We build FPV aircraft (flown through a video link from an onboard camera) for a large hobby brand. The brand reopens our price every year, so each bought item should have more than one source. Its customers want a twin-motor FPV fixed-wing plane that carries a small extra camera or sensor. It has to go in an ordinary car, be launched by hand and land on grass. Customers fly in strong sun and morning dew, and hard landings are normal. The picture must show the way ahead, and the wing tips need a red light on the left and a green one on the right.

The brand already sells the battery pack: 79 × 43 × 43 mm, 290 g, four cells, 45 A continuous, with an XT60 connector.

| Need | Target or limit |
|---|---|
| Yearly volume | 6,000 aircraft |
| Wingspan | 1,350 mm at most |
| Shipping carton, inside | 900 × 300 × 250 mm, aircraft taken apart |
| Take-off mass | 1,000 g with pack; 1,300 g at most |
| Payload | 300 g |
| Power system | 14.8 V nominal, 650 W continuous |
| Level flight at full mass | down to 50 km/h |
| Manoeuvre load | 5 g at full mass |
| Full control | up to 100 km/h |
| Forward view | no propeller; clear to 25° below the lens axis |
| Wings on and off | by hand, without tools |
| Launch and landing | thrown by hand; lands on grass |
| Factory cost without pack | 190 US dollars at most |

---

I start with the wing, because mass and speed fix it. At 1,300 g the aircraft weighs 12.75 N, and at 50 km/h the air gives 118 Pa. With a lift coefficient of 0.7 I need 12.75 / (118 × 0.7) = 0.154 m². A span of 1,202 mm, with the chord falling from 167 mm at the root to 93 mm near the tip, gives about 0.157 m². If the section reaches a coefficient of 1.1, it stalls near 40 km/h.

**Keeping the propellers out of the picture**

One motor is cheaper than two, so I try it first. For the same disc area as two 178 mm propellers it needs one of 252 mm. On the nose that turns in front of the lens. Behind the wing its shaft must stand more than 126 mm above the boom, on a pylon, and the high thrust line pushes the nose down. Two motors on the wing, 164 mm either side of the centre, leave 164 − 89 − 46 = 29 mm between blade tip and fuselage. Both discs are about 140 mm behind the lens. The camera sits in a seat on top of the nose, where the foam ahead of it lies at least 32° below the lens axis.

650 W at 14.8 V is 44 A, or 22 A a side. I choose 2306 outrunners of 1600 rpm/V with 30 A controllers. I estimate 10 N and 20 A a side at rest, still to be measured. That is more thrust than weight, which suits a hand launch.

**A skin light enough to leave room for payload**

The bought parts, pack included, come to about 510 g. That leaves 490 g for skins, mouldings, plywood, boards and wire. A 0.5 mm glass-epoxy skin weighs 0.9 kg/m², and the aircraft has nearly 0.6 m² of surface, so the skin alone would use it all. Bead foam, expanded polypropylene of about 40 g/l, is lighter and springs back after a bad landing. At 6,000 a year its steam moulds pay for themselves, and they form nacelles, pockets and hinges in one shot. The fuselage is two halves with 5 mm walls, glued along the middle.

Foam is soft, so carbon tube carries the bending. An 8 mm tube, 420 mm long, is moulded into each wing, and a 6 mm tube runs along the tail boom. Both outside diameters are catalogue sizes that several suppliers cut. The spar's bore is 6.1 mm, so that a 6 mm joiner slides in it.

**A wing that comes apart by hand**

A one-piece wing can't enter a 900 mm carton. Each half therefore slides onto a loose carbon joiner, 6 mm outside, 4 mm bore and 340 mm long, which reaches 113 mm into each spar. At 5 g the wing outside the joint lifts 28 N, centred 242 mm out, so the joint sees 6.8 N·m. The joiner's section modulus is 17 mm³, which gives 400 MPa; I allow 600 MPa for such tube. A solid 4 mm rod would see 1,080 MPa. Where the joiner ends, the spar carries 4 N·m at about 120 MPa.

Moulded ASA fittings face each other at the joint. A 4 mm pin, 82 mm behind the joiner, sets the incidence. One M3 thumb screw from below locks a tongue of the wing's fitting in a sleeve of the fuselage's. A 30 A connector and a five-wire plug go through windows in the fittings, and their leads have loops that pay out as the wing is drawn off.

**A tail clear of the grass**

A low tailplane would drag in the grass, and a high one needs a tall fin and a third panel. I use two panels, 35° above level. Their level projection, 392 mm behind the wing, gives a tail volume near 0.7. Two small fins underneath each add about 22 cm² of side area to the panel's 130 cm². Their lower edges stay 12 mm above the bottom of the tail skid.

With the tail on, the aircraft is about 400 mm wide there, so the panels must come off for the carton. Each has a root of glass-filled nylon, because the foam is steamed round it. Its tongue enters a moulded base on the boom tube, and an M2 screw holds it. At 100 km/h I take 9 N on a panel, which stresses its root to about 37 MPa, where the tang inside the foam begins to slope.

**Moving the flaps**

The hinges are the panels' own foam, thinned to 1 mm, so there is nothing to buy or fit. Full dynamic pressure at 100 km/h, 473 Pa, over an aileron of 226 × 26.5 mm gives 0.038 N·m. Through a 12 mm servo arm and a 14 mm horn that is 0.032 N·m, against 0.06 rated and 0.18 at stall. A tail flap needs 0.029 N·m; through a 9 mm arm and a 15 mm horn, on a hinge swept by 21°, that is 0.019 N·m. One type of 9 g servo therefore does all four jobs, which helps in the price talks. Arm swings of 25° and 35° give about 20° at the flaps.

The tail servos sit between the wing roots, so their rods are long. A 1.2 mm steel wire 376 mm long buckles at 1.4 N, and the flap asks for 2 N. A guide tube glued into the boom leaves 135 mm free at the rear, which raises the limit to about 10 N.

**Pack, boards and leads**

The pack is strapped to a plywood tray and slides 80 mm. That moves the balance by 290 × 80 / 1,000 = 23 mm. The trays and nut plates are laser-cut and the fins are die-cut, which saves moulds. Motor mount, firewall and aileron horn fit either side. Mount and firewall are glass-filled nylon because they sit right behind a hot motor.

Two stacked boards hang under a second tray, between the wings. The one next to the tray carries the motor current, the 5 V and 9 V converters and the shunt; the one below it has the processor. The 5 V side needs 3.9 A at most from a 5 A converter.

**Building and opening it**

Each tail pushrod goes into its own open half. The wheel, trays, nut plates, boom tube and tail base go into the left half, and the right half closes over them. Camera, GPS, root fittings, video transmitter and tail follow. The boards go in through the belly hatch, and wings, propellers and pack come last. Canopy and belly hatch each have a front tongue and the same thumb screw. The belly hatch opens onto the boards and tail servos.

**Check against the brief**

- Volume, 6,000: met; the foam and plastic pieces are moulded, except the die-cut fins.
- Span: met, 1,202 mm.
- Carton: met. The fuselage is 802 mm long, 113 mm wide and about 135 mm high. Two stacked wings add 82 mm of height, which makes 217 of 250 mm, and the tail panels lie beside the fuselage. A wing measures 227 mm from motor shaft to rear edge, so nacelles 40 mm longer still fit in 300 mm.
- Mass and payload: to be weighed. 1,000 g plus 300 g leaves no margin, and every gram that denser foam, longer nacelles or folding propellers add must be saved elsewhere, since the payload has to stay at 300 g.
- Power: short by calculation, and to be tested. The pack gives 45 A × 14.8 V = 666 W, and the speed controllers and connectors are rated for that, though the connectors' warmth is still to be measured. At rest, though, I expect only 40 A, or 590 W, from both motors at full throttle. Both propellers need more pitch, enough to draw 22 A a side; a test stand has to show how much, and the motors will run warmer. Peaks of 62 A would pass the XT60's 60 A rating, so the controller eases the throttles after 2 s.
- 50 km/h: met by calculation, at a lift coefficient of 0.69.
- 5 g: to be tested. Joiner and spar hold on paper; the foam bonds and the tail boom need a load test.
- Control at 100 km/h: servo torque is sufficient; flutter of the foam flaps is to be tested.
- View: met, 32°. A tall picture still shows some nose at its lower edge.
- Tip lights: fitted, with LEDs whose colour the processor sets. Their brightness through the smoked covers is to be tested.
- Wings by hand: met. The tail needs a screwdriver and a 1.5 mm key, and its servo arm must come off so that the rod can be drawn forward.
- Launch and landing: not met yet, and to be tested. Blades that turn 29 mm from the fuselage can cut the hand that throws it, so the controller keeps both motors still until it has sensed the throw and the hand is clear; the delay has to be tested, and costs some height. An upright blade reaches 27 mm below the wheel, so a landing can break a propeller. The blades must be hinged to fold aft once the speed controllers brake the motors, and the nacelles must grow forward until the folded tips end ahead of the wing: its front edge is only 50 mm behind the discs, and 89 mm blades would strike it on starting. How they lie against the nacelle has to be worked out; they cost more than fixed ones, and a second source for both hands is still to be found. On the ground the aircraft leans onto a fin or wing tip. For hard landings I still have to work out the loads on wheel well, skid and pack stop, and try them in drops.
- Sun and dew: not met for dew, and to be tested. Sun isn't shown either: the foam needs a UV stabiliser, and the pack's warmth under the black canopy has to be measured. The cooling inlets are open, so dew can reach the boards. They get a coat of protective lacquer, those in the wing tips too, with sockets and barometer masked. These stay bare, and a test in dew has to show whether the lacquer is enough.
- Cost: not costed. Shared servos, foam hinges, catalogue carbon and laser-cut plywood serve it. Before release every part needs a price, and each bought item a second source; beyond the carbon tube and the standard screws and nuts none is shown yet.

One more weak spot is the balance with payload. The payload lies near the leading edge, so with a balance point 45 mm behind that edge, 300 g moves it forward by 300 × 43 / 1,300 = 10 mm. It also fills the space that the pack would slide into, and the longer nacelles, with the motors further forward, add a little to the shift. I must work out the balance with and without payload, and move the payload's place aft if the pack can't correct it. An extra camera would also see nothing there: it needs a window, which isn't in the model yet.

I still have to work the steeper folding propellers, the longer nacelles and the payload's window into the model below, which shows fixed blades and short nacelles. I won't release the aircraft until it has all three.

design.py (build123d, millimetres) builds the pieces and their assembly, and ends with product, the parts list, where each made piece names the folder of its shop programs. Its other words: bodies: what moves as one, the first standing still; joins: how the copies of a body hold; joints: a tree, each at 0 in the pose drawn; loops: pins that close a linkage; cables: drawn only; order: each copy with the way it comes from, and how far; show: about six seconds of the product at work; bends: pressed aside as the other moves; limbs: a latch, tab or flap that bends as part of its piece; yearly: how many are made in a year; spec: the ratings, loads, sizes and flows of such a product; drives: what moves each axis; tools: tool points with their payload; balances: it walks, flies, swims or balances. Part 1 of 3:

FILE: design.py
"""Airframe coordinates: x along the left wing, y aft from the nose, z up from the chine."""
import math
from bisect import bisect
from functools import cache

from build123d import *


DATUM_Z = 71.4
FOAM_DRAFT = 2
DRAFT = 1
SHUT_OFF = 3  # lean of a wall on which the halves of a mould shut
GLUE = 0.1  # bond line
GATE_RELIEF = 0.8  # the foam is sunk so far for the vestige of a moulding's gate

# Fuselage: y, half width at the chine, crown, keel, shoulder and bilge (shares of the half width), fullness
FUSELAGE_ROWS = [
    (0, 1.4, 1.4, -1.4, 0.8, 0.7, 0.55), (3, 3.4, 3.4, -3.3, 0.7, 0.5, 0.55), (9, 6.5, 7, -6.2, 0.6, 0.3, 0.55),
    (18, 10.9, 12, -10, 0.52, 0.2, 0.55), (36, 19, 21, -16, 0.47, 0.15, 0.55), (56, 26.3, 29.5, -22, 0.45, 0.15, 0.55),
    (76, 32.3, 37.3, -27, 0.44, 0.17, 0.57), (100, 37.6, 45.3, -32, 0.45, 0.21, 0.6), (135, 43, 54.4, -38, 0.48, 0.3, 0.62),
    (175, 46.3, 62, -43, 0.53, 0.41, 0.65), (215, 46.8, 66.6, -46, 0.59, 0.51, 0.68), (255, 45.6, 68.3, -46.5, 0.62, 0.58, 0.74),
    (290, 43.8, 67.4, -45, 0.62, 0.6, 0.82), (340, 40.3, 63.8, -41, 0.6, 0.6, 0.88), (395, 36.3, 58.8, -35.6, 0.56, 0.56, 0.9),
    (450, 33, 52.6, -30.3, 0.54, 0.5, 0.9), (505, 30.3, 46.3, -25.5, 0.53, 0.47, 0.9), (555, 27.7, 41, -21.7, 0.53, 0.47, 0.88),
    (610, 25.4, 35, -19, 0.54, 0.5, 0.84), (660, 23, 29.6, -18.6, 0.55, 0.54, 0.8), (710, 19.8, 23.6, -18.4, 0.55, 0.55, 0.75),
    (755, 16, 17, -15.5, 0.55, 0.55, 0.75), (777, 12.6, 12.4, -11.5, 0.55, 0.55, 0.75), (790, 7.8, 8, -7.6, 0.55, 0.55, 0.75),
    (802, 3.2, 3.4, -3.4, 0.55, 0.55, 0.75)]
FUSELAGE_STATIONS = [0, 1.2, 3, 6, 11, 18, 28, 42, 60, 80, 105, 135, 170, 205, 240, 275, 310, 350, 395, 445, 500, 555,
                     610, 655, 695, 725, 748, 764, 776, 785, 792, 797, 802]
BILGE_FULLNESS = 0.75

# Wing: share of the chord, of the greatest height and of the greatest depth
WING_FOIL = [(0.01, 0.18, 0.38), (0.04, 0.39, 0.66), (0.1, 0.62, 0.86), (0.2, 0.86, 0.98), (0.35, 1, 0.95),
             (0.5, 0.95, 0.77), (0.68, 0.7, 0.5), (0.85, 0.35, 0.235), (1, 0, 0)]
TRAILING_EDGE = 1.6
ROOT_X, LEADING_Y, ROOT_TRAILING_Y = 56.5, 229, 396
# x, leading y, trailing y, height, depth, rise of the leading edge, rise of the trailing edge; at the tip also the trailing edge's thickness
ROOT_RIB = (ROOT_X, LEADING_Y, ROOT_TRAILING_Y, 17.6, 7, 0, 2.6)
TIP_RIBS = [(560, 229, 322.3, 8.8, 5, 0, 0, TRAILING_EDGE), (568, 229.1, 321.2, 8.6, 4.9, 0, -0.1, 1.8), (575.5, 229.8, 320.7, 8.2, 4.7, 0, -0.1, 2.2),
            (582, 232.5, 321.3, 7.4, 4.4, 0.2, 0.6, 2.7), (587.7, 238, 323.3, 6.2, 4.1, 0.8, 2.4, 3.2), (592.4, 246, 326, 5, 3.7, 1.8, 4.8, 3.5),
            (596, 256, 328.3, 3.7, 3.1, 3.5, 7.2, 3.6), (598.8, 268, 330.2, 2.4, 2.2, 6.3, 9.2, 3.6), (601, 282, 332, 1, 1.2, 9.6, 10.6, 3.4)]
FAIRING_RIBS = [ROOT_RIB, (49.5, 221, 403, 18, 7.4, 0, 2.4), (43.5, 208, 414, 20.4, 9.4, 0, 2), (37.5, 199, 431, 27, 14, 0, 1.4),
                (29, 200, 465, 40, 22, 0, 0.6)]

# Nacelle: y, half width, half height, how far its sides are drawn out to the screw bosses
MOTOR_X = 164
NACELLE_ROWS = [(208, 21.1, 17.6, 1), (220, 21.8, 18.7, 0.95), (233, 21.8, 19.7, 0.7), (247, 20.3, 20.3, 0.3), (261, 18, 20.2, 0),
                (275, 15, 19.4, 0), (289, 11.5, 17.6, 0), (303, 8, 13.2, 0)]
NACELLE_BLEND = 4
NACELLE_KEEL = [(208, 17.6), (220, 18.6), (233, 19), (247, 18.3), (261, 16.3), (275, 13), (289, 8.2), (303, 3)]

# Tail panel: s runs up the panel from the bend, n out of its upper face
TAIL_ANGLE, TAIL_BEND_X, TAIL_SPAN = 35, 29.5, 211
TAIL_ROOT, TAIL_TIP = (638, 785.5, 6.7), (616.5, 684, 3.4)  # leading y, trailing y, half thickness
TAIL_FOIL = [(0.01, 0.28, 0.28), (0.04, 0.54, 0.54), (0.1, 0.78, 0.78), (0.2, 0.95, 0.95), (0.33, 1, 1),
             (0.5, 0.84, 0.84), (0.68, 0.56, 0.56), (0.85, 0.26, 0.26), (1, 0, 0)]
TAIL_EDGE = 3.1  # thickness of the trailing edge
TAIL_SEAT = ((636, 22.6), (777.5, 13.9), 8.1)  # y and x of its ends on the boom, half thickness there
TAIL_BEND = [(24.5, 0, 0, -0.5, -2.5, 0.7), (29.5, 0.8, 17.5, 0, -1, 0.3)]  # x, z, lean; added to the root's leading y, trailing y, half thickness
TAIL_STRAIGHT_S = 5

# Canopy and belly hatch: side outlines (y, z) and their locks
SEAM, LID_R, LID_DRAFT = 0.1, 7, 0.7
LID_FLARE, WELL_FLARE, TAB_FLARE = 0.6, 0.4, 0.2  # on the flat of crown and keel an opening's ends lean out so far toward the glue face
CANOPY_LINE = [(69, 61), (101, 19), (241, 27.5), (289, 89.5), (69, 89.5)]
CANOPY_ROOM_Y = (109, 243)
CANOPY_LOCK_Y, CANOPY_LOCK_Z, CANOPY_RECESS_Z = 257, 50, 62.5
CANOPY_RECESS, CANOPY_PAD = (22, 233, 264), (18, 247, 265)  # width, from y, to y
CANOPY_PANEL, CANOPY_PANEL_DEPTH = [(6, 132), (15, 150), (22, 185), (23, 210), (13, 224)], 0.6  # half of a shallow teardrop in the crown: x, y
CANOPY_TONGUE_Y, CANOPY_TONGUE_Z = 93, 29.5
LEDGE_Z = -20
HATCH_LINE = [(259, -68), (432, -68), (414, LEDGE_Z), (271, LEDGE_Z)]
HATCH_ROOM = (52, 288, 371)
HATCH_LOCK_Y, HATCH_RECESS_Z, HATCH_RECESS = 394, -31.5, 34  # a dish wide enough for finger and thumb
HATCH_SCREW = (16, 11, 7)  # length, and diameter and height of its head
HATCH_TONGUE_Y = 272
PLY = 2
TONGUE = (20, 28)
NUT_PLATE = (28, 21)
T_NUT = (4.5, 4, 9, 0.8)  # barrel diameter and length, flange diameter and thickness

# Inside the fuselage
WALL = 5
ROOM_STATIONS = [66, 100, 140, 185, 235, 290, 350, 415, 485, 555, 625, 695]
BATTERY_FLOOR_Z, BATTERY_BILGE_Z = -16.5, -50
BATTERY_STOP, BATTERY_RIBS = (89, 95.5, -2, 108), [(132, 138), (168, 174)]  # y and z of a stop ahead of the pack, end of its step; ribs under the tray
BATTERY_ROOM = [(74, BATTERY_BILGE_Z), (BATTERY_STOP[0], BATTERY_BILGE_Z), (BATTERY_STOP[0], BATTERY_STOP[2]), BATTERY_STOP[1:3], (BATTERY_STOP[1], BATTERY_FLOOR_Z),
                (BATTERY_STOP[3], BATTERY_FLOOR_Z), (BATTERY_STOP[3], BATTERY_BILGE_Z),
                *(corner for a, b in BATTERY_RIBS for corner in ((a, BATTERY_BILGE_Z), (a, BATTERY_FLOOR_Z), (b, BATTERY_FLOOR_Z), (b, BATTERY_BILGE_Z))),
                (203, BATTERY_BILGE_Z), (203, BATTERY_FLOOR_Z), (257, BATTERY_FLOOR_Z), (257, 13), (270, 13), (270, 42), (243, 42), (243, 78), (94.5, 78), (94.5, 22), (74, 20)]
BAY_Y, BAY_HALF = (276, 383), 25.5
BOOM_ROOMS = [[(389, -14.5), (421, -14.5), (421, -40), (505, -40), (505, 60), (389, 60)],
              [(510, -30), (585, -30), (585, 50), (510, 50)], [(590, -25), (693, -25), (693, 40), (590, 40)]]
PEGS, PEG_D, PEG_L = [(24, 3), (280, 57), (700, 14), (772, 0)], 7, 5
LIGHTENING = [((33, 46, 0, 14), 9), ((214, 248, -36, -24), 21), ((733, 763, -7, 9), 8.5)]  # y and z, depth
WIRE_GATE, WIRE_GATE_HALF = [(252, LEDGE_Z - 0.6), (280, LEDGE_Z - 0.6), (280, -3), (252, -3)], 11.5
LEAD_GROOVE, LEAD_GROOVE_HALF = (252, 266, BATTERY_FLOOR_Z - 2, -4.5), 30  # takes the leads round behind a long pack: y and z
CARD_POCKET = [((283, 323, -15, 0.5), 32), ((302, 321, -10.5, 1.5), 35)]  # for a finger, and for drawing the log card: y and z, depth
ROD_GATE, ROD_GATE_HALF = [(380, -13), (394, -13), (394, -1), (380, -1)], 12
WING_PASSAGE = (286, 322, -0.5, 10.5)  # y and z
CHIN_INLET = [(14, -9.5), (52, -5), (52, -30), (14, -30)]
CHIN_HALF = (2, 11)  # at its mouth and at its end
CHIN_DUCT = (49, 80, -15, -5.5)  # on into the battery bay: y and z
SIDE_INLET = [(226, -20), (260, -25), (260, -15), (226, -17.5)]
BATTERY_TRAY_Z, BATTERY_TRAY = -17, [(102, 17.5), (140, 26), (175, 31), (250, 32)]  # y and half width
BATTERY_TRAY_HOLES = [(120, 18, 20), (153, 18, 26), (189, 24, 26), (226, 24, 32)]  # y, width, length
TRAY_Z, TRAY_HALF, TRAY_Y = 4, 28, (278, 383)
BOOM_TUBE = (6, 5, 385, 725)  # outside, bore, from y, to y

# Wing joint
FITTING_Y, FITTING_PLATE, SKIRT = (244, 379), 1.5, 11.7
SKIRT_Y = (255, 269.5, 351, 368.5)
SKIRT_WALL, SKIRT_R = 1.2, 0.8  # the radius lies inside, between skirt and plate
GATE_Z, GATE_WIDTH = 4, 4  # each fitting is gated on its front edge
SPAR_Y, SPAR_Z, SPAR = 263, 3, (8, 6.1, 420)  # outside, bore, length
SPAR_PROPS_X = (115, 230, 320, 430)  # slots left by the props that hold the spar in the mould
JOINER = (6, 4, 340)
JOINER_STOP, JOINER_PLAY = (6, 10), 0.2  # a foam plug, glued in from the far end of the spar; it gives 3 if the joiner is long
LOCK_X, LOCK_Y, LOCK_Z = 50.5, 276.5, -3.5  # a thumb screw from below holds a tongue of the wing's fitting in a sleeve of the fuselage's
LOCK_TONGUE, LOCK_PLAY = (9, 4.2, 10.5), 0.1  # width, thickness, length
LOCK_SEAT_Z, LOCK_HOLE, INSERT_HOLE = -8.4, 3.4, 4
PIN_Y, PIN_Z, PIN_D = 345, 6, 4  # incidence pin
SLEEVE_L = (9, 8)  # round the joiner and the pin
POWER_Y, SIGNAL_Y, PLUG_Z = 295, 313, 5
XT30, XT60 = (10.2, 5.2), (15.6, 8.2)
WING_SCREW = (8, 9, 4)  # length, and diameter and height of its head
SIGNAL_PLUG = (9, 4.2)
PLUG_GRIP = 0.04  # a plug's nose is so much larger than its socket

# Under the wing
ESC, ESC_Y, ESC_Z = (15, 28, 6), 238, -11
LEAD_Y, LEAD_Z, LAMP_LEAD_Y = 294, -1.5, 252
WING_PLUG_BAY_X = 104

# Motor mount and drive
FIREWALL_Y, FIREWALL = 200, 3
MOUNT_ROWS = [(203, 21.1, 17.3, 1), (216, 21.8, 18.6, 1), (230, 22.4, 19.8, 0.9), (244, 22.9, 20.6, 0.8)]
MOUNT_WALL, MOUNT_SKIRT_Y, MOUNT_TONGUE = 1.3, 216, (17.5, 26)
MOUNT_SCREW_X, MOUNT_BOSS_D, MOUNT_BOSS_Y = 17.3, 5.4, 213.5
MOUNT_BORE = 28.6
MOTOR_BOLTS, MOTOR_D, MOTOR_L = 16, 28.4, 17  # 2306 outrunner: four M3 on the 16 x 16 cross, M5 shaft
PROP_D, PROP_PITCH, PROP_HUB, PROP_ANGLE = 178, 107, (13, 7), 38  # 7 x 4.2 inch, 5 mm bore
PROP_HAND = -1
PROP_CHORDS = [(5.5, 9), (14, 11), (26, 14.5), (42, 16.5), (58, 15.8), (72, 12.8), (83, 8.6), (PROP_D / 2, 4.6)]  # radius, chord

# Flaps and linkages
THROW = 22
AILERON_AT, AILERON_SWEEP, AILERON_SPAN = (302.3, 332, 1), 7.6, 226
HINGE_WEB, HINGE_LAND, FLAP_GAP = 1, 1.2, 1.6
GROOVE_STEEP, GROOVE_FLAT = 25, 52  # the two walls of a hinge groove, from upright
AILERON_SLOTS, RUDDER_SLOTS = (4, 48.5, 20), (2, 58, 15)  # in the hinge web: number, pitch, length
HORN_X, HORN_DROP, HORN_T, HORN_HOLE = 68, 14, 2, 2.2
HORN_FOOT, HORN_FOOT_Z, HORN_TAB = (22, 4, 20), (-2, -0.6), (8, 14, 1.2)  # width, from y, to y; its faces; from y, to y, top
HORN_FLARE = 12  # a tail horn's hole opens both ways from its waist, since the swept hinge tilts it on the keeper's pin
SERVO = (12, 23, 22.5)  # 9 g servo: lug holes 28 apart
SERVO_AXIS, SERVO_LUGS, SERVO_LUG_Z = 6, 28, (-6.5, -4)
SERVO_TOWER, ARM_Z, ARM_T, ARM_HOLES, ARM_HOLE = 4, 6.7, 1.4, (9, 12), 1.5  # the Z bend needs 1.43 to pass
SERVO_PILOT, SPLINE = 1.7, (21, 4.8, 4.3, 6.4)  # teeth, their outer and inner diameter, end of the shaft
WING_SERVO_Y = -43  # ahead of the hinge
TAIL_SERVO_X, TAIL_SERVO_Y = 15.3, 370
WIRE, WIRE_R, Z_STEP, Z_END, ROD_END = 1.2, 1.8, 5.2, 5, 6
KEEPER_PLAY, KEEPER_HOLE, KEEPER_THREAD, KEEPER_BORE = 0.6, 2.5, 2.6, 1.7
GUIDE = (3, 2, 430, 610)  # outside, bore, from y, to y
ROD_EXIT_Y = 615
RUDDER_S, RUDDER_Y, RUDDER_SWEEP = (11.5, 153), 743, 21
RUDDER_HORN_N, RUDDER_GAP = 15, 1.2
RUDDER_FLANGE = (6, 751, 770, 3.4, 1.6)  # width, from y, to y, half gap at each end
TAIL_GROOVES = [((24.5, 754), (143, 707.5), -1.6), ((5, 667), (17, 665.5), -5.5)]  # under the flap and under the root: s and y of both ends, n of the floor
TAIL_GROOVE = 1.2

# Tail
CHEEK_Y, CHEEK_T = (657, 757), 1.2
BASE_Y, BASE_TONGUE = 714, (24, 3.6, 5.5)  # width, thickness, inner end x
BASE_HALF, TAIL_SCREW_X, LEAD_IN = 4, 11.5, 0.8  # an M2 screw from below holds each tongue in the base
TAIL_SCREW_HOLE, TAIL_SCREW_ACCESS = 2.2, 5
NUT_TRAP, TRAP_WALL, TRAP_END_X = (4.1, 2.3), 1.2, 14  # holds the screw's lock nut by its flats: width, height
TAIL_SPAR_D, TAIL_SPAR_ENDS = 3, ((2, 717, 0), (186, 649, 0))
TANG_T, TANG_KEYS, TANG_KEY = (3, 2), [(8, 705.5), (16.5, 703.5), (19, 720)], 3  # level and sloping part; s and y of the holes that key the foam
SPAR_SLEEVE = (6, 3.1, 22)  # outside, bore, depth
TAIL_SPAR_PROPS = (0.15, 0.55, 0.95)  # shares of its length
FIN_S, FIN_T, FIN_R, FIN_SEAT_N = 57, 0.8, 2.5, -3
FIN = [(640, FIN_SEAT_N), (705, -64), (726, -64), (713.5, FIN_SEAT_N)]  # y, n
FIN_TAB = (654, 684, 1)
SKID, SKID_T = [(704, -12), (704, -18.8), (718, -23), (731, -32), (746, -32), (751, -18), (751, -12)], 2.5
SKID_GATE_Y = (SKID[0][0] + SKID[-1][0]) / 2

# Wheel
WHEEL_Y, WHEEL_Z, WHEEL_D, WHEEL_W = 231, -43, 38, 9
AXLE_L, AXLE_HOLE = 16, 2.05  # the foam on both sides of the well shuts the axle in
WELL, WELL_WALL, WELL_Z = (16, 45), 1.3, (-46, -21)
WELL_R = 0.8  # inside, between walls and roof

# Tip light
LAMP_X, LAMP_Y, LAMP_WALL = (561.5, 563), 249.5, 1.1
LAMP_VENTS = (571, 580)
LAMP_BOARD, LAMP_BOARD_AT = (16, 20, 0.8), (573, 246.5, -0.4)

# Transmitter plate, in its own frame
PLATE_AT, PLATE_TILT = (0, 291.5, 68.2), 4.2
PLATE, PLATE_T, PLATE_CROWN_R, PLATE_TAB = (38.5, 50.5), 1.6, 70, (12, 60)
PLATE_HOLES = [(-14, 12), (14, 12), (-12.5, 38), (12.5, 38)]
PLATE_SCREW_Y, PLATE_BOSS_Z = 56, -9
PLATE_TOE = (12, 5, -5)  # hooks under the foam ahead: width, length, z of its top
PLATE_RIB = (4.6, 5.9, 40, 59.5, -5)  # x and y of a rib from the plate into its tab, z of its edge
SCOOP = [(6.5, 9.5, 3.6), (14, 9.5, 4.6), (24, 8.5, 3.2), (36, 6, -0.2)]  # y, half width, height
VTX, VTX_Y, VTX_Z = (25, 25, 5), 22, -14

# Electronics
FC, FC_HOLES, FC_Y, FC_T = (30, 50), (24, 30), 308, 1.6  # F405 wing controller: 3 mm holes on 30 x 24
FC_SPACERS, STANDOFF = (2, 6), (5, 8, 5)  # the long one is a standoff, and sets how deep the boards' link mates: across flats, stud, depth of its thread
CELL_D, CELL_L, BATTERY_Y = 21.5, 75, 134  # four 21700 cells, against the stop; they slide 80 aft, which trims the light EPP airframe
GUARD = (36, 4)  # the pack's protection board: side, thickness
STRAP, STRAP_Y = (20, 1), (152, 222)  # the rear slots are for a pack that is slid aft, a long pack or the payload
BOARD_R, BOARD_HOLE = 2, 3.2
CAPACITOR, CAPACITOR_Y = (10, 16), 340.5  # 470 uF 35 V
GPS, GPS_AT = (22, 20, 6), (0, 70, 6)
CAMERA, CAMERA_LENS, CAMERA_AT = (14, 10), (8, 8), (0, 48, 27)  # nano camera in a seat on the nose: width and length of case and lens, front of the case
ANTENNA, ANTENNA_AT = (5, 34), (0, BAY_Y[1], 18)  # upright, so that it radiates fore and aft
XT60_AT = (28, 222, BATTERY_TRAY_Z + PLY)  # on edge, beside the pack's way
RECEIVER = (11, 18, 4)
USB_BOARD, USB_AT = (4, 20, 11), (BAY_HALF, 338, -10)
# Where the leads are soldered or plugged in, in each board's own x and y
POWER_PADS = {"battery+": (0, -21.3), "battery-": (-9, -21.6), "left+": (-12, -8.8), "left-": (-12, -4.4), "right+": (12, -8.8), "right-": (12, -4.4),
              "capacitor+": (-12, 22), "capacitor-": (-8.5, 22), "link": (-11.2, 4.6)}
LEAD_HOLES = {"battery": 3, "left": 2, "right": 2, "capacitor": 0.9}
CONTROLLER_PLUGS = {"left wing": (-11.9, -5.5), "right wing": (11.9, -5.5), "gps": (-8.5, -21.9), "camera": (0.5, -21.9), "video": (8.8, -21.5),
                    "left tail": (-5.55, 20), "right tail": (5.55, 20), "receiver": (11.9, 5.5), "usb": (-11.9, 5), "link": POWER_PADS["link"]}
CARD_AT = (8.1, 3.2)  # middle of the card slot
LAMP_PADS = (0, 6.5)


# ---------------------------------------------------------------- shapes that several pieces share

def between(rows, at):
    """The row at a place, on smooth curves through the given rows that never overshoot them."""
    k = min(max(bisect([r[0] for r in rows], at) - 1, 0), len(rows) - 2)

    def rate(i, j):
        i = min(max(i, 0), len(rows) - 2)
        return (rows[i + 1][j] - rows[i][j]) / (rows[i + 1][0] - rows[i][0])

    def slope(i, j):
        p, q = rate(i - 1, j), rate(i, j)
        return 2 * p * q / (p + q) if p * q > 0 else 0

    a, b = rows[k], rows[k + 1]
    h = b[0] - a[0]
    t = (at - a[0]) / h
    return (at, *((1 + 2 * t) * (1 - t) ** 2 * a[j] + t * (1 - t) ** 2 * h * slope(k, j)
                  + t * t * (3 - 2 * t) * b[j] + t * t * (t - 1) * h * slope(k + 1, j) for j in range(1, len(a))))


def mix(a, b, share):
    return tuple(p + (q - p) * share for p, q in zip(a, b))


def curve(points):
    return Edge.make_spline([Vector(p) for p in points], parameters=list(range(len(points))))


def hull_section(y, half, crown, keel, shoulder, bilge, full):
    """The fuselage's outline at y: a crown and a keel that meet in the chine."""
    edges = []
    for high, corner_share, fullness in ((crown, shoulder, full), (keel, bilge, BILGE_FULLNESS)):
        top, corner, chine = (0, high), (corner_share * half, high), (half, 0)
        poles = [top, mix(top, corner, fullness), corner, mix(chine, corner, fullness), chine]
        side = [[sum(math.comb(4, i) * t ** i * (1 - t) ** (4 - i) * p[j] for i, p in enumerate(poles)) for j in (0, 1)]
                for t in (k / 8 for k in range(9))]
        edges.append(curve([(x, y, z) for x, z in side[::-1]] + [(-x, y, z) for x, z in side[1:]]))
    return Wire(edges)


def foil(place, lead, trail, height, depth, rise=0, end_rise=0, edge=TRAILING_EDGE, shape=WING_FOIL):
    """An aerofoil; place turns (y, height) into a point."""
    def point(share, off):
        return place(lead + (trail - lead) * share, rise + (end_rise - rise) * share + off)

    upper = [point(c, height * u + edge / 2 * c) for c, u, _ in shape]
    lower = [point(c, -depth * d - edge / 2 * c) for c, _, d in shape]
    steps = [c ** 0.5 for c, _, _ in shape]
    skin = Edge.make_spline([Vector(p) for p in upper[::-1] + [point(0, 0)] + lower],
                            parameters=[1 - s for s in steps[::-1]] + [1] + [1 + s for s in steps])
    return Wire([skin, Edge.make_line(lower[-1], upper[-1])])


def rib(x, *sizes):
    return foil(lambda y, z: (x, y, z), *sizes)


def wing_rib(x):
    return mix(ROOT_RIB, TIP_RIBS[0], (x - ROOT_X) / (TIP_RIBS[0][0] - ROOT_X))


def pod_section(y, half, high, drawn, low=None, x=MOTOR_X):
    """The nacelle's outline: round, with its sides drawn out to the screw bosses."""
    points = []
    for angle in (-90, -68, -46, -28, -13, 0, 13, 28, 46, 68, 90, 112, 134, 152, 167, 180, 193, 208, 226, 248):
        a = math.radians(angle)
        lobe = math.exp(-(math.sin(a) / 0.36) ** 2)
        points.append(Vector(x + (half - drawn * (half - high) * (1 - lobe)) * math.cos(a), y, (low if low and a % math.tau > math.pi else high) * math.sin(a)))
    return Wire([Edge.make_spline(points, periodic=True, parameters=list(range(len(points) + 1)))])


@cache
def hull():
    return Solid.make_loft([hull_section(*between(FUSELAGE_ROWS, y)) for y in FUSELAGE_STATIONS])


@cache
def fairing():
    return Solid.make_loft([rib(*r) for r in FAIRING_RIBS])


@cache
def wing_blade():
    return Solid.make_loft([rib(*ROOT_RIB), rib(*TIP_RIBS[0])], ruled=True).fuse(Solid.make_loft([rib(*r) for r in TIP_RIBS]))


@cache
def nacelle():
    return Solid.make_loft([pod_section(*r, low) for r, (_, low) in zip(NACELLE_ROWS, NACELLE_KEEL)])


@cache
def wing_skin():
    """The blade with its nacelle blended in."""
    with BuildPart() as skin:
        add(wing_blade())
        add(nacelle())
        fillet(skin.edges(Select.NEW).sort_by(SortBy.LENGTH)[-1], NACELLE_BLEND)
    return skin.part


def on_panel(s, y, n=0):
    return PANEL.from_local_coords((s, y, n))


def seat_x(y):
    (y0, x0), (y1, x1), _ = TAIL_SEAT
    return x0 + (x1 - x0) * (y - y0) / (y1 - y0)


def seat_foil(out, grow=0):
    """The tail's root aerofoil, a distance out from its seat on the boom."""
    (y0, _), (y1, _), half = TAIL_SEAT
    return foil(lambda y, z: (seat_x(y) + out, y, z), y0 - grow, y1 + grow, half + grow, half + grow, edge=TAIL_EDGE + 2 * grow, shape=TAIL_FOIL)


def panel_foil(s):
    lead, trail, half = mix(TAIL_ROOT, TAIL_TIP, s / TAIL_SPAN)
    return foil(lambda y, n: on_panel(s, y, n), lead, trail, half, half, edge=TAIL_EDGE, shape=TAIL_FOIL)


@cache
def tail_blade():
    """A short level stub, a smooth bend, and the straight panel."""
    lead, trail, half = TAIL_ROOT

    def bend(x, z, lean, fore, aft, thick):
        a = math.radians(lean)
        return foil(lambda y, n: (x - n * math.sin(a), y, z + n * math.cos(a)), lead + fore, trail + aft, half + thick, half + thick, edge=TAIL_EDGE, shape=TAIL_FOIL)

    start, middle, end = *(bend(*b) for b in TAIL_BEND), panel_foil(TAIL_STRAIGHT_S)
    stub, panel = Solid.make_loft([seat_foil(0), start], ruled=True), Solid.make_loft([end, panel_foil(TAIL_SPAN)], ruled=True)
    return stub.fuse(Solid.make_loft([start, middle, end])).fuse(panel)


def rect(a0, a1, b0, b1):
    return [(a0, b0), (a1, b0), (a1, b1), (a0, b1)]


def both_sides(points):
    """A whole outline from its half at +x."""
    return points + [(-x, y) for x, y in points[::-1]]


def prism(plane, points, amount, r=0, taper=0, both=False):
    with BuildPart() as block:
        with BuildSketch(plane) as outline:
            Polygon(*points, align=None)
            if r:
                fillet(outline.vertices(), r)
        extrude(amount=amount, dir=plane.z_dir, both=both)
        if taper:
            walls = [f for f in block.faces() if abs(f.normal_at().dot(plane.z_dir)) < 0.5]
            draft(walls, plane, math.copysign(taper, taper * amount))
    return block.part.solid()


def side_cut(points, depth, r=3, taper=FOAM_DRAFT):
    """A drafted pocket in a fuselage half, from the glue face outward."""
    return prism(Plane.YZ.offset(-1), points, depth + 1, r, taper)


def under_cut(points, roof, r=1, plane=Plane.XY):
    """A drafted pocket from below, up to its roof."""
    return prism(Plane(plane.from_local_coords((0, 0, roof)), plane.x_dir, -plane.z_dir), [(x, -y) for x, y in points], 24 + roof, r, -FOAM_DRAFT)


def cone(at, way, d, length, taper=DRAFT):
    """A drafted pin that is d across at its foot."""
    plane = Plane(at, (-1, 0, 0), way) if tuple(way) == (0, 1, 0) else Plane(at, z_dir=way)
    if not taper:
        return Solid.make_cylinder(d / 2, length, plane)
    return Solid.make_cone(d / 2, d / 2 - length * math.tan(math.radians(taper)), length, plane)


def lens(solid, wall):
    """An aerofoil body less a skin above and below."""
    return (solid.moved(Pos(0, 0, -wall)) & solid.moved(Pos(0, 0, wall))).solid()


def other_side(place):
    """The same place on the right of the aircraft."""
    (x, y, z), (a, b, c) = place.position, place.orientation
    return Location((-x, y, z), (a, -b, -c))


def mirrored(piece):
    with BuildPart() as other:
        add(piece)
        mirror(about=Plane.YZ, mode=Mode.REPLACE)
    return other.part


# ---------------------------------------------------------------- frames

PANEL = Plane(Pos(TAIL_BEND_X, 0, 0) * Rot(0, -TAIL_ANGLE, 0))
AILERON = Plane(Pos(*AILERON_AT) * Rot(0, 0, -AILERON_SWEEP))
PLATE_FRAME = Plane(Pos(*PLATE_AT) * Rot(-PLATE_TILT, 0, 0))
RUDDER = Plane(PANEL.location * Pos(RUDDER_S[0], RUDDER_Y, 0) * Rot(0, 0, -RUDDER_SWEEP))

# Wing and tail panel have their origin where the mould holds the insert, since the foam shrinks toward that place.
WING_FRAME = Plane((ROOT_X + FITTING_PLATE, SPAR_Y, SPAR_Z), AILERON.x_dir, AILERON.z_dir)
# In the tail panel's frame an XZ plane runs through the hinge grooves, and YZ planes through the gaps at the flap's ends.
GROOVE_LEAN = math.radians(GROOVE_FLAT - 1)
FLAP_AFT = RUDDER.y_dir * math.cos(GROOVE_LEAN) - PANEL.z_dir * math.sin(GROOVE_LEAN)
FLAP_OUT = (PANEL.x_dir + PANEL.z_dir * (math.sin(math.radians(RUDDER_SWEEP)) / math.tan(GROOVE_LEAN))).normalized()
TAIL_FRAME = Plane((seat_x(BASE_Y), BASE_Y, 0), FLAP_OUT, FLAP_OUT.cross(FLAP_AFT))

MOTOR_AT = Pos(MOTOR_X, FIREWALL_Y, 0) * Rot(90, 0, 0)  # z forward
KEEPER_OUT = HORN_T / 2 + KEEPER_PLAY + KEEPER_HOLE  # from a horn's middle to its pushrod

WING_ARM_X = HORN_X - KEEPER_OUT - Z_STEP / 2
WING_SERVO_AT = AILERON.location * Plane((WING_ARM_X - ARM_Z, WING_SERVO_Y, 0), (0, 0, -1), (1, 0, 0)).location
WING_ARM_HOLE = AILERON.from_local_coords((WING_ARM_X, WING_SERVO_Y, -ARM_HOLES[1]))
WING_HORN_HOLE = AILERON.from_local_coords((HORN_X, 0, -HORN_DROP))
WING_ROD_L = math.hypot(WING_SERVO_Y, HORN_DROP - ARM_HOLES[1])
WING_ROD_WAY = (AILERON.from_local_coords((WING_ARM_X, 0, -HORN_DROP)) - WING_ARM_HOLE).normalized()
WING_ROD_AT = Plane(WING_ARM_HOLE, WING_ROD_WAY.cross(AILERON.x_dir), AILERON.x_dir).location
WING_KEEPER_AT = Plane(WING_HORN_HOLE, WING_ROD_WAY.cross(-AILERON.x_dir), -AILERON.x_dir).location

TAIL_SERVO_AT = Pos(TAIL_SERVO_X, TAIL_SERVO_Y, TRAY_Z + SERVO_LUG_Z[0]) * Rot(180, 0, 0)
TAIL_ARM_HOLE = Vector(TAIL_SERVO_X - ARM_HOLES[0], TAIL_SERVO_Y, TRAY_Z + SERVO_LUG_Z[0] - ARM_Z)
TAIL_HORN_HOLE = on_panel(RUDDER_S[0] - HORN_T / 2, RUDDER_Y + 1, RUDDER_HORN_N)
TAIL_ROD_FROM = TAIL_ARM_HOLE + Vector(0, 0, Z_STEP / 2)
TAIL_ROD_WAY = (TAIL_HORN_HOLE + PANEL.x_dir * KEEPER_OUT - TAIL_ROD_FROM).normalized()
TAIL_ROD_UP = (Vector(0, 0, 1) - TAIL_ROD_WAY * TAIL_ROD_WAY.Z).normalized()
TAIL_ROD_L = (TAIL_HORN_HOLE - TAIL_ARM_HOLE).dot(TAIL_ROD_WAY)
TAIL_ROD_AT = Plane(TAIL_ARM_HOLE, TAIL_ROD_WAY.cross(TAIL_ROD_UP), TAIL_ROD_UP).location
TAIL_KEEPER_IN = (TAIL_ARM_HOLE + TAIL_ROD_UP * (Z_STEP / 2) + TAIL_ROD_WAY * TAIL_ROD_L - TAIL_HORN_HOLE).normalized()
TAIL_KEEPER_AT = Plane(TAIL_HORN_HOLE, TAIL_ROD_WAY.cross(TAIL_KEEPER_IN), TAIL_KEEPER_IN).location


def on_rod(y):
    """Where the left tail pushrod passes y."""
    start = TAIL_ARM_HOLE + TAIL_ROD_UP * (Z_STEP / 2)
    return start + TAIL_ROD_WAY * ((y - start.Y) / TAIL_ROD_WAY.Y)


CANOPY_NUT_AT = Pos(0, CANOPY_LOCK_Y, CANOPY_LOCK_Z) * Rot(0, 180, 0)
HATCH_NUT_AT = Pos(0, HATCH_LOCK_Y, LEDGE_Z)
PLATE_NUT_AT = PLATE_FRAME.location * Pos(0, PLATE_SCREW_Y, PLATE_BOSS_Z) * Rot(0, 180, 0)
NUT_PLATES_AT = [CANOPY_NUT_AT, HATCH_NUT_AT, PLATE_NUT_AT]


# ---------------------------------------------------------------- foam: fuselage

@cache
def hull_room():
    """The hull less its wall."""
    rows = (between(FUSELAGE_ROWS, y) for y in ROOM_STATIONS)
    return Solid.make_loft([hull_section(y, half - 1.15 * WALL, crown - WALL, keel + WALL, *rest) for y, half, crown, keel, *rest in rows])


def skirt_plan(way, play=0):
    """A root fitting seen from above; way is 1 on the wing and -1 on the fuselage."""
    neck, edge = ROOT_X + way * (FITTING_PLATE + play), ROOT_X + way * (SKIRT + play)
    (y0, y1), (a, b, c, d) = FITTING_Y, SKIRT_Y
    return prism(Plane.XY, [(ROOT_X - 3 * way, y0 - play), (neck, y0 - play), (neck, a - play), (edge, b - play), (edge, c + play),
                            (neck, d + play), (neck, y1 + play), (ROOT_X - 3 * way, y1 + play)], 32, both=True)


def gate_relief(way):
    """Room in the foam for the vestige of a fitting's gate; its ramps strip off the mould."""
    front, half, ramp = FITTING_Y[0] - GATE_RELIEF, GATE_WIDTH / 2 + 0.5, GATE_RELIEF + 0.5
    side = [(front + ramp, GATE_Z - half - ramp), (front + ramp, GATE_Z + half + ramp), (front, GATE_Z + half), (front, GATE_Z - half)]
    return prism(Plane.YZ.offset(ROOT_X - way), side, way * (1 + FITTING_PLATE + GLUE / 2), 0, DRAFT)


@cache
def socket_body():
    return Solid.make_loft([rib(ROOT_X, LEADING_Y, ROOT_TRAILING_Y, 17.8, 7.2, 0, 2.6), rib(ROOT_X - SKIRT - 1, 219, 406, 19.4, 8.8, 0, 2.3)], ruled=True)


def skirt_room(body, wall, way):
    """The room between a fitting's skirts, rounded where they meet its plate; way is 1 on the wing and -1 on the fuselage."""
    back = ROOT_X + way * (FITTING_PLATE + (wall > SKIRT_WALL) * GLUE / 2)
    with BuildPart() as room:
        add(lens(body, wall))
        add(prism(Plane.YZ.offset(back), rect(FITTING_Y[0] - 2, FITTING_Y[1] + 2, -30, 30), way * 2 * SKIRT), mode=Mode.INTERSECT)
        floor = room.faces().sort_by(Axis.X)[0 if way > 0 else -1]
        fillet(floor.edges().sort_by(SortBy.LENGTH)[-2:], SKIRT_R)
    return room.part.solid()


def socket_room(wall):
    return skirt_room(socket_body(), wall, -1)


def lock_block(grow, length, taper=0.7, low=None):
    """The tongue of the wing's lock, grown all round, from the joint's face inboard."""
    width, thick, _ = LOCK_TONGUE
    return prism(Plane.YZ.offset(ROOT_X), rect(LOCK_Y - width / 2 - grow, LOCK_Y + width / 2 + grow, low or LOCK_Z - thick / 2 - grow, LOCK_Z + thick / 2 + grow), -length, 0, taper)


def lock_sleeve(play=0):
    return lock_block(LOCK_PLAY + SKIRT_WALL + play, SKIRT + play, low=LOCK_SEAT_Z + 0.5 - 10 * play)


def plate_slot(place, size, depth):
    """A slot in a fuselage half for a plywood plate that lies on a place."""
    corners = [(place * Pos(0, y, z)).position for y, z in rect(-size / 2 - GLUE, size / 2 + GLUE, -GLUE - 0.05, PLY + GLUE + 0.05)]
    return side_cut([(p.Y, p.Z) for p in corners], depth + GLUE, 0, 0.6 if depth < 16 else 0.3)


def on_plate(points):
    return [(p.Y, p.Z) for p in (PLATE_FRAME.from_local_coords((0, y, z)) for y, z in points)]


def plate_crown(drop, y0, y1):
    """The arched face of the transmitter plate, lowered by drop, and all below it."""
    return cone((0, y0, -PLATE_CROWN_R - drop), (0, 1, 0), 2 * PLATE_CROWN_R, y1 - y0, 0)


def rod_slit(y0, y1, half):
    """The way of a tail pushrod, open toward the glue face."""
    a, b = on_rod(y0), on_rod(y1)
    slit = side_cut([(y0, a.Z - half - 0.3), (y1, b.Z - half - 0.3), (y1, b.Z + half + 0.3), (y0, a.Z + half + 0.3)], 28, 0, 0.6)
    return slit.split(Plane(a + Vector(half, 0, 0), z_dir=Vector(TAIL_ROD_WAY.Y, -TAIL_ROD_WAY.X, 0)), Keep.BOTTOM)


def chin_inlet(taper=FOAM_DRAFT):
    (y0, _), (y1, _) = CHIN_INLET[:2]
    lean = Vector(y1 - y0, CHIN_HALF[0] - CHIN_HALF[1], 0)
    return side_cut(CHIN_INLET, CHIN_HALF[1] + 1, 2, taper).split(Plane((CHIN_HALF[0], y0, 0), z_dir=lean), Keep.BOTTOM)


def hull_openings():
    """The other pockets that break through crown or keel: side outline, depth, corner radius, draft, flare."""
    (_, cam_y, cam_z), (cam_w, cam_l), (lens_d, lens_l), (toe_w, toe_l, toe_z) = CAMERA_AT, CAMERA, CAMERA_LENS, PLATE_TOE
    return [
        *((line, 50, LID_R, LID_DRAFT, LID_FLARE) for line in (CANOPY_LINE, HATCH_LINE)),
        (rect(cam_y - 0.2, cam_y + cam_l + 0.2, cam_z - cam_w / 2 - 0.2, 45), cam_w / 2 + GLUE / 2, 0, 1, 0),  # seat of the camera
        (rect(cam_y - lens_l - 3, cam_y + 1, cam_z - lens_d / 2 - 0.4, 45), lens_d / 2 + 0.5, 0, FOAM_DRAFT, 0),
        (rect(WHEEL_Y - WELL[1] / 2 - 0.4, WHEEL_Y + WELL[1] / 2 + 0.4, -60, WELL_Z[1] + 0.15), WELL[0] / 2 + GLUE / 2, 0, 0.8, WELL_FLARE),
        (rect(SKID[0][0] - 0.2, SKID[-1][0] + 0.2, -40, SKID[0][1] + GLUE), SKID_T / 2 + GLUE / 2, 0, 1, 0),
        (rect(CANOPY_PAD[1] - 8, CANOPY_PAD[2] + 1, CANOPY_LOCK_Z - 0.5, 70), CANOPY_PAD[0] / 2 + 0.8, 0, FOAM_DRAFT, 0),
        (on_plate(rect(3, PLATE[1] - 3, VTX_Z - 0.2, 5)), 16, 1, 1, 0),
        (on_plate([(-SEAM, 5), (-SEAM, toe_z + 0.15), (-toe_l - 0.6, toe_z + 0.15), (-toe_l - 0.6, toe_z - 2.4), (6, toe_z - 2.4), (6, 5)]), toe_w / 2 + 0.3, 0, 1, 0),
        (on_plate(rect(PLATE[1] - 5, PLATE_TAB[1] + 0.6, PLATE_BOSS_Z - 14, 5)), PLATE_TAB[0] / 2 + 0.3, 1, FOAM_DRAFT, TAB_FLARE),
    ]


def leaning(outline, depth, r, flare):
    """An opening whose walls lean enough for a mould to shut on them; its ends begin further out by the flare."""
    middle = sum(y for y, _ in outline) / len(outline)
    return side_cut([(y + math.copysign(flare, y - middle), z) for y, z in outline], depth, r, SHUT_OFF)

@cache
def fuselage_rooms():
    """All that is open toward the glue face of the left half."""
    bay = [(BAY_Y[0], TRAY_Z + PLY + 3), (BAY_Y[1], TRAY_Z + PLY + 3), (BAY_Y[1], 62), (363, 62), (363, 46), (BAY_Y[0], 48)]
    hollows = [(hull_room() & side_cut(outline, 50, 0)).solid() for outline in (BATTERY_ROOM, bay, *BOOM_ROOMS)]
    openings = [chin_inlet(), *(side_cut(outline, depth, r, taper) for outline, depth, r, taper, _ in hull_openings()),
                *(leaning(outline, depth, r, flare) for outline, depth, r, _, flare in hull_openings() if flare)]
    lock_y, (_, cam_y, cam_z), (_, gps_y, gps_z) = CANOPY_LOCK_Y, CAMERA_AT, GPS_AT
    cam_l, trap = CAMERA[1], NUT_TRAP[0] / 2 + TRAP_WALL + 0.5
    rooms = [
        side_cut(rect(*BAY_Y, LEDGE_Z - 5, TRAY_Z + PLY + 8), BAY_HALF),
        side_cut(WIRE_GATE, WIRE_GATE_HALF, 1),
        side_cut(rect(*LEAD_GROOVE), LEAD_GROOVE_HALF, 2),
        *(side_cut(rect(*box), depth) for box, depth in CARD_POCKET),
        side_cut(rect(STRAP_Y[1] - STRAP[0] / 2 - 2, STRAP_Y[1] + STRAP[0] / 2 + 2, -28, BATTERY_FLOOR_Z + 3), CELL_D + 2.5, 2),  # way of the strap under the tray
        side_cut(ROD_GATE, ROD_GATE_HALF, 2),
        side_cut(rect(WING_PASSAGE[0], WING_PASSAGE[1], WING_PASSAGE[2] - 0.8, WING_PASSAGE[3] + 0.8), ROOT_X + 1, 2, 0.8),
        side_cut(rect(*CHIN_DUCT), CHIN_HALF[1] - 1, 1),
        side_cut(rect(cam_y + cam_l - 2, 80, cam_z - 10, cam_z - 3), 4.5, 1),  # the camera's lead and plug
        side_cut(rect(gps_y - GPS[1] / 2 - 0.4, 80, gps_z - 0.2, gps_z + GPS[2] + 0.5), GPS[0] / 2 + GLUE / 2, 0, 1),
        side_cut(rect(SIDE_INLET[1][0] - 2, SIDE_INLET[1][0] + 6, SIDE_INLET[1][1] - 0.5, SIDE_INLET[2][1]), 29, 2),
        side_cut(rect(lock_y - 5.5, lock_y + 5.5, CANOPY_LOCK_Z - 10, CANOPY_LOCK_Z), 5.5, 1),
        side_cut(rect(HATCH_LOCK_Y - 5.5, HATCH_LOCK_Y + 5.5, LEDGE_Z, LEDGE_Z + 6), 5.5, 1),
        side_cut(on_plate(rect(PLATE[1] - 15.5, PLATE[1] - 8.6, VTX_Z - 14, VTX_Z + 2)), 10, 2),  # leads and warm air
        side_cut(rect(BASE_Y - BASE_TONGUE[0] / 2 - 2.2, BASE_Y + BASE_TONGUE[0] / 2 + 2.2, -BASE_HALF - GLUE, BASE_HALF + GLUE), 22, 1, 1),
        side_cut(rect(BASE_Y - trap, BASE_Y + trap, 0, BASE_HALF + 5), TRAP_END_X + GLUE, 1, 1),  # its end shuts the nut in its trap
        side_cut(rect(BASE_Y - BASE_TONGUE[0] / 2 - 2.2, BASE_Y + BASE_TONGUE[0] / 2 + 2 + GATE_RELIEF, -4.8, 4.8), 4.8, 1, 1),  # clears the tail base's gate
        side_cut(rect(SKID_GATE_Y - 2.5, SKID_GATE_Y + 2.5, SKID[0][1] - 1, SKID[0][1] + GATE_RELIEF), SKID_T / 2 + GATE_RELIEF, 0),  # and the skid's
        side_cut(rect(CANOPY_TONGUE_Y - TONGUE[1] / 2 - 1, CANOPY_ROOM_Y[0], 15, CANOPY_TONGUE_Z + PLY + 0.25), TONGUE[0] / 2 + 0.4, 0, 1),
        *(side_cut(rect(*box), depth) for box, depth in LIGHTENING),
        *(plate_slot(place, NUT_PLATE[1], NUT_PLATE[0] / 2) for place in NUT_PLATES_AT),
        plate_slot(Pos(0, sum(TRAY_Y) / 2, TRAY_Z), TRAY_Y[1] - TRAY_Y[0], TRAY_HALF),
        prism(Plane.XY.offset(BATTERY_TRAY_Z - GLUE / 2), [(-1, BATTERY_TRAY[0][0] - GLUE), *((x + GLUE, y) for y, x in BATTERY_TRAY[:-1]),
              (BATTERY_TRAY[-1][1] + GLUE, BATTERY_TRAY[-1][0] + GLUE), (-1, BATTERY_TRAY[-1][0] + GLUE)], PLY + GLUE),
        rod_slit(GUIDE[2], ROD_EXIT_Y, GUIDE[0] / 2 + GLUE / 2),
        cone((0, BOOM_TUBE[2] - 4, 0), (0, 1, 0), BOOM_TUBE[0] + GLUE, BOOM_TUBE[3] - BOOM_TUBE[2], 0),
        cone(ANTENNA_AT, (0, 0, 1), ANTENNA[0] + GLUE, ANTENNA[1], 0),
        cone((-1, SPAR_Y, SPAR_Z), (1, 0, 0), JOINER[0] + 2.2, ROOT_X + 2, 0.9),
    ]
    return hollows + openings + rooms


@cache
def fuselage_recesses():
    """All that is sunk into the left half from outside."""
    (y0, _), (y1, _), half = TAIL_SEAT
    notch = TAIL_SCREW_ACCESS / 2
    inlet = prism(Plane.YZ.offset(26), SIDE_INLET, 20, 0, -SHUT_OFF)
    plate_seat = prism(Plane.XY.offset(-8), rect(-5, 30, -SEAM, PLATE[1] + SEAM), 14).cut(plate_crown(PLATE_T, -5, 60))
    return [
        skirt_plan(-1, GLUE / 2).cut(socket_room(SKIRT_WALL + GLUE / 2)),
        gate_relief(-1),
        lock_sleeve(GLUE),
        cone((ROOT_X, SPAR_Y, SPAR_Z), (-1, 0, 0), 10.2, 11.5),
        cone((ROOT_X, PIN_Y, PIN_Z), (-1, 0, 0), 7.8, 10.5),
        prism(Plane.XY, [(seat_x(y0 - 1), y0 - 1), (40, y0 - 2), (40, y1 + 3), (seat_x(y1 + 2), y1 + 2)], half + 3, both=True),
        inlet.split(Plane((39, SIDE_INLET[0][0], 0), z_dir=(34, 12, 0)), Keep.TOP),
        plate_seat.moved(PLATE_FRAME.location),
        prism(Plane.YZ.offset(TAIL_SCREW_X - notch), rect(BASE_Y - notch, BASE_Y + notch, -25, 1 - BASE_HALF), 14, 0, -SHUT_OFF),  # way to the tail screw
    ]


@cache
def fuselage_skin():
    """The left half's outside, reaching 0.5 past the glue face."""
    with BuildPart() as skin:
        add(hull())
        add(fairing())
        add(Solid.make_loft([seat_foil(1, 0.2), seat_foil(-7, 1.2)], ruled=True))
        split(bisect_by=Plane.YZ.offset(-0.5))
        for recess in fuselage_recesses():
            add(recess, mode=Mode.SUBTRACT)
    return skin.part


@cache
def fuselage_half():
    with BuildPart() as half:
        add(fuselage_skin())
        for room in fuselage_rooms():
            add(room, mode=Mode.SUBTRACT)
        split(bisect_by=Plane.YZ)
    return half.part


def pegs(way, play=0):
    return [cone((-way, y, z), (way, 0, 0), PEG_D + 2 * play, PEG_L + 1 + 5 * play, 3) for y, z in PEGS]


@cache
def make_fuselage_left():
    with BuildPart() as half:
        add(fuselage_half())
        add(pegs(-1))
    return half.part


@cache
def make_fuselage_right():
    with BuildPart() as half:
        add(fuselage_half())
        mirror(about=Plane.YZ, mode=Mode.REPLACE)
        add(pegs(-1, GLUE), mode=Mode.SUBTRACT)
    return half.part


def lid_block(line):
    """What a lid takes from the hull: its opening less the seam."""
    with BuildPart() as block:
        with BuildSketch(Plane.YZ) as outline:
            Polygon(*line, align=None)
            fillet(outline.vertices(), LID_R)
            offset(amount=-SEAM)
        extrude(amount=55, dir=(1, 0, 0))
        draft([f for f in block.faces() if abs(f.normal_at().X) < 0.5], Plane.YZ, LID_DRAFT)
        mirror(about=Plane.YZ)
    return block.part


def canopy_pad():
    width, y0, y1 = CANOPY_PAD
    return prism(Plane.XY.offset(CANOPY_LOCK_Z + 9), rect(-width / 2, width / 2, y0, y1), -9, 3, 0)


@cache
def canopy_room():
    (y0, y1), step_y, step_z = CANOPY_ROOM_Y, CANOPY_RECESS[1] - WALL, CANOPY_RECESS_Z - WALL
    side = [(CANOPY_LINE[0][0], 10), (y1, 10), (y1 - 2, step_z), (step_y, step_z), (step_y - 1, 75), (y0 + 3, 75),
            (y0 + 1, CANOPY_TONGUE_Z), (CANOPY_LINE[0][0], CANOPY_TONGUE_Z)]  # the pack's front lies under the tongue
    return (hull_room() & prism(Plane.YZ, side, 48, both=True)).solid()


def tongue_seat():
    half = TONGUE[0] / 2 + 0.3
    return under_cut(rect(-half, half, CANOPY_TONGUE_Y - TONGUE[1] / 2, CANOPY_ROOM_Y[0] + 3), CANOPY_TONGUE_Z + PLY + GLUE / 2, 0)


def nut_plate_notch():
    """The rear wall straddles the nut plate, and bears on its top."""
    half = NUT_PLATE[0] / 2 + 0.5
    return prism(Plane.XY.offset(CANOPY_LOCK_Z), rect(-half, half, CANOPY_ROOM_Y[1] - 6, CANOPY_PAD[2] + 5), -CANOPY_LOCK_Z, 0, -FOAM_DRAFT)


def canopy_recesses():
    width, y0, y1 = CANOPY_RECESS
    with BuildPart() as panel:
        with BuildSketch():
            with BuildLine():
                Spline(*both_sides(CANOPY_PANEL), periodic=True)
            make_face()
        extrude(amount=CANOPY_LINE[-1][1], dir=(0, 0, 1))
        add(hull().moved(Pos(0, 0, -CANOPY_PANEL_DEPTH)), mode=Mode.SUBTRACT)
    return [prism(Plane.XY.offset(CANOPY_RECESS_Z), both_sides([(width / 5, y0), (width / 2, y0 + width / 2), (width / 2, y1)]), 10, 5, -15),
            cone((0, CANOPY_LOCK_Y, CANOPY_RECESS_Z + 1), (0, 0, -1), 4, 16), panel.part]


@cache
def make_canopy():
    with BuildPart() as canopy:
        add(hull())
        add(lid_block(CANOPY_LINE), mode=Mode.INTERSECT)
        add(canopy_pad())
        add(canopy_room(), mode=Mode.SUBTRACT)
        add(tongue_seat(), mode=Mode.SUBTRACT)
        add(nut_plate_notch(), mode=Mode.SUBTRACT)
        add(canopy_recesses(), mode=Mode.SUBTRACT)
    return canopy.part


@cache
def hatch_room():
    width, y0, y1 = HATCH_ROOM
    return (hull_room() & prism(Plane.XY.offset(-45), rect(-width / 2, width / 2, y0, y1), 30, 4, -FOAM_DRAFT)).solid()


def hatch_recesses():
    return [cone((0, HATCH_LOCK_Y, HATCH_RECESS_Z), (0, 0, -1), HATCH_RECESS, 8, -15), cone((0, HATCH_LOCK_Y, HATCH_RECESS_Z - 1), (0, 0, 1), 4, 15)]


@cache
def make_belly_hatch():
    with BuildPart() as hatch:
        add(hull())
        add(lid_block(HATCH_LINE), mode=Mode.INTERSECT)
        add(hatch_room(), mode=Mode.SUBTRACT)
        add(hatch_recesses(), mode=Mode.SUBTRACT)
    return hatch.part


# ---------------------------------------------------------------- foam: wings and tail

def hinge_grooves(x0, x1):
    """The grooves above and below a hinge web along X; the upper one's rear wall and the lower one's front wall are the flat ones."""
    steep, flat = (10 * math.tan(math.radians(a)) for a in (GROOVE_STEEP, GROOVE_FLAT))
    land, web = HINGE_LAND / 2, HINGE_WEB / 2
    groove = [(-land, web), (land + 0.4, web), (land + 0.4 + flat, web + 10), (-land - steep, web + 10)]
    return [prism(Plane.YZ.offset(x0), [(way * y, way * z) for y, z in groove], x1 - x0) for way in (1, -1)]


def hinge_slots(span, number, pitch, length):
    middles = (span / 2 + (k - (number - 1) / 2) * pitch for k in range(number))
    return [prism(Plane.XY, rect(at - length / 2, at + length / 2, -0.55, 0.55), 2, both=True) for at in middles]


def plug_body(x0=ROOT_X, x1=ROOT_X + SKIRT + 1):
    return Solid.make_loft([rib(x0, LEADING_Y, ROOT_TRAILING_Y, 17.8, 7.2, 0, 2.6), rib(x1, LEADING_Y, 394.2, 17.35, 7, 0, 2.55)], ruled=True)


@cache
def plug_room(wall):
    body = Solid.make_loft([rib(ROOT_X, *ROOT_RIB[1:]), rib(ROOT_X + SKIRT + 2, LEADING_Y, ROOT_TRAILING_Y, 17.8, 7.25, 0, 2.6, TRAILING_EDGE + 0.3)], ruled=True)
    return skirt_room(body, wall, 1)


def mount_body(wall=0, x=0):
    return Solid.make_loft([pod_section(y, half - wall, high - wall, drawn, x=x) for y, half, high, drawn in MOUNT_ROWS])


def mount_trim(play=0):
    """What the motor mount covers of a nacelle: its whole nose, and a tongue on top."""
    with BuildPart() as trim:
        with BuildSketch(Plane.XY.offset(-25)):
            Polygon(*rect(-25, 25, FIREWALL_Y - 5, MOUNT_SKIRT_Y + play), align=None)
        extrude(amount=50)
        with BuildSketch(Plane.XY.offset(2)):
            with Locations((0, MOUNT_SKIRT_Y - 1)):
                Ellipse(MOUNT_TONGUE[0] + play, MOUNT_TONGUE[1] + 1 + play)
        extrude(amount=30)
    return trim.part


def lamp_corner(play=0):
    return prism(Plane.XY, [(LAMP_X[0] - play, LEADING_Y - 5), (610, LEADING_Y - 5), (610, LAMP_Y + play), (LAMP_X[1] - play, LAMP_Y + play)], 20, both=True)


@cache
def lamp_room(wall):
    body = Solid.make_loft([rib(x, *sizes) for x, *sizes in TIP_RIBS[:7]])
    return lens(body.moved(Pos(-wall, wall + 0.2, 0)), wall)


def wing_pockets():
    """Pockets and wire grooves under the left wing."""
    x, root = MOTOR_X, ROOT_X - 1
    (width, length, _), (lamp_x, lamp_y, lamp_z) = ESC, LAMP_BOARD_AT
    face, front = WING_ARM_X - ARM_Z, WING_SERVO_Y - SERVO_AXIS
    lug = (SERVO_LUGS + 4 - SERVO[1]) / 2
    servo = [(face - SERVO[2] - GLUE, front - GLUE), (face + SERVO_LUG_Z[0] - GLUE, front - GLUE), (face + SERVO_LUG_Z[0] - GLUE, front - lug - GLUE),
             (face + SERVO_LUG_Z[1] + GLUE, front - lug - GLUE), (face + SERVO_LUG_Z[1] + GLUE, front - GLUE), (face + 12, front - GLUE)]
    middle, (foot, toe, heel) = front + SERVO[1] / 2, HORN_FOOT
    return [
        under_cut(rect(x - width / 2 - GLUE, x + width / 2 + GLUE, ESC_Y - length / 2 - 0.5, ESC_Y + length / 2 + 0.5), ESC_Z),
        under_cut(rect(x - 6, x + 6, 204, ESC_Y - length / 2 + 3), -4),
        under_cut([(x - 6, ESC_Y), (x + 6, ESC_Y), (x + 6, LEAD_Y + 6.5), (root + 20, LEAD_Y + 6.5), (root + 20, LEAD_Y - 6), (x - 16, LEAD_Y - 6), (x - 6, LEAD_Y - 16)], LEAD_Z + 0.6),
        under_cut(rect(x, AILERON.from_local_coords((face - SERVO[2] + 3, 0, 0)).X, LEAD_Y + 3, LEAD_Y + 6), LEAD_Z + 1.6),
        under_cut(rect(x, lamp_x, LAMP_LEAD_Y - 1.5, LAMP_LEAD_Y + 1.5), LEAD_Z),
        under_cut(rect(root, WING_PLUG_BAY_X, *WING_PASSAGE[:2]), WING_PASSAGE[3] - 1),
        under_cut(rect(lamp_x - LAMP_BOARD[0] / 2 - 0.2, lamp_x + LAMP_BOARD[0] / 2 + 0.2, LEADING_Y, lamp_y + LAMP_BOARD[1] / 2 + 0.3), lamp_z + LAMP_BOARD[2], 0),
        under_cut(servo + [(a, 2 * middle - b) for a, b in servo[::-1]], SERVO[0] / 2, 0, AILERON),
        under_cut(rect(HORN_X - foot / 2 - GLUE, HORN_X + foot / 2 + GLUE, toe - GLUE, heel + GLUE), HORN_FOOT_Z[1], 0, AILERON),
        under_cut(rect(HORN_X - (HORN_T + GLUE) / 2, HORN_X + (HORN_T + GLUE) / 2, HORN_TAB[0] - GLUE, HORN_TAB[1] + GLUE), HORN_TAB[2] + GLUE, 0, AILERON),
        *(under_cut(rect(at - 1.2, at + 1.2, SPAR_Y - 2.5, SPAR_Y + 2.5), SPAR_Z - SPAR[0] / 2 + 1.2, 0) for at in SPAR_PROPS_X),
    ]


def aileron_cuts():
    gaps = [prism(Plane.XY, rect(x, x + FLAP_GAP, -HINGE_LAND / 2, 45), 12, both=True) for x in (-FLAP_GAP, AILERON_SPAN)]
    return [cut.moved(AILERON.location) for cut in (*hinge_grooves(-FLAP_GAP, AILERON_SPAN + FLAP_GAP), *gaps, *hinge_slots(AILERON_SPAN, *AILERON_SLOTS))]


SPAR_AT = Pos(ROOT_X + 0.2, SPAR_Y, SPAR_Z) * Rot(0, 90, 0)
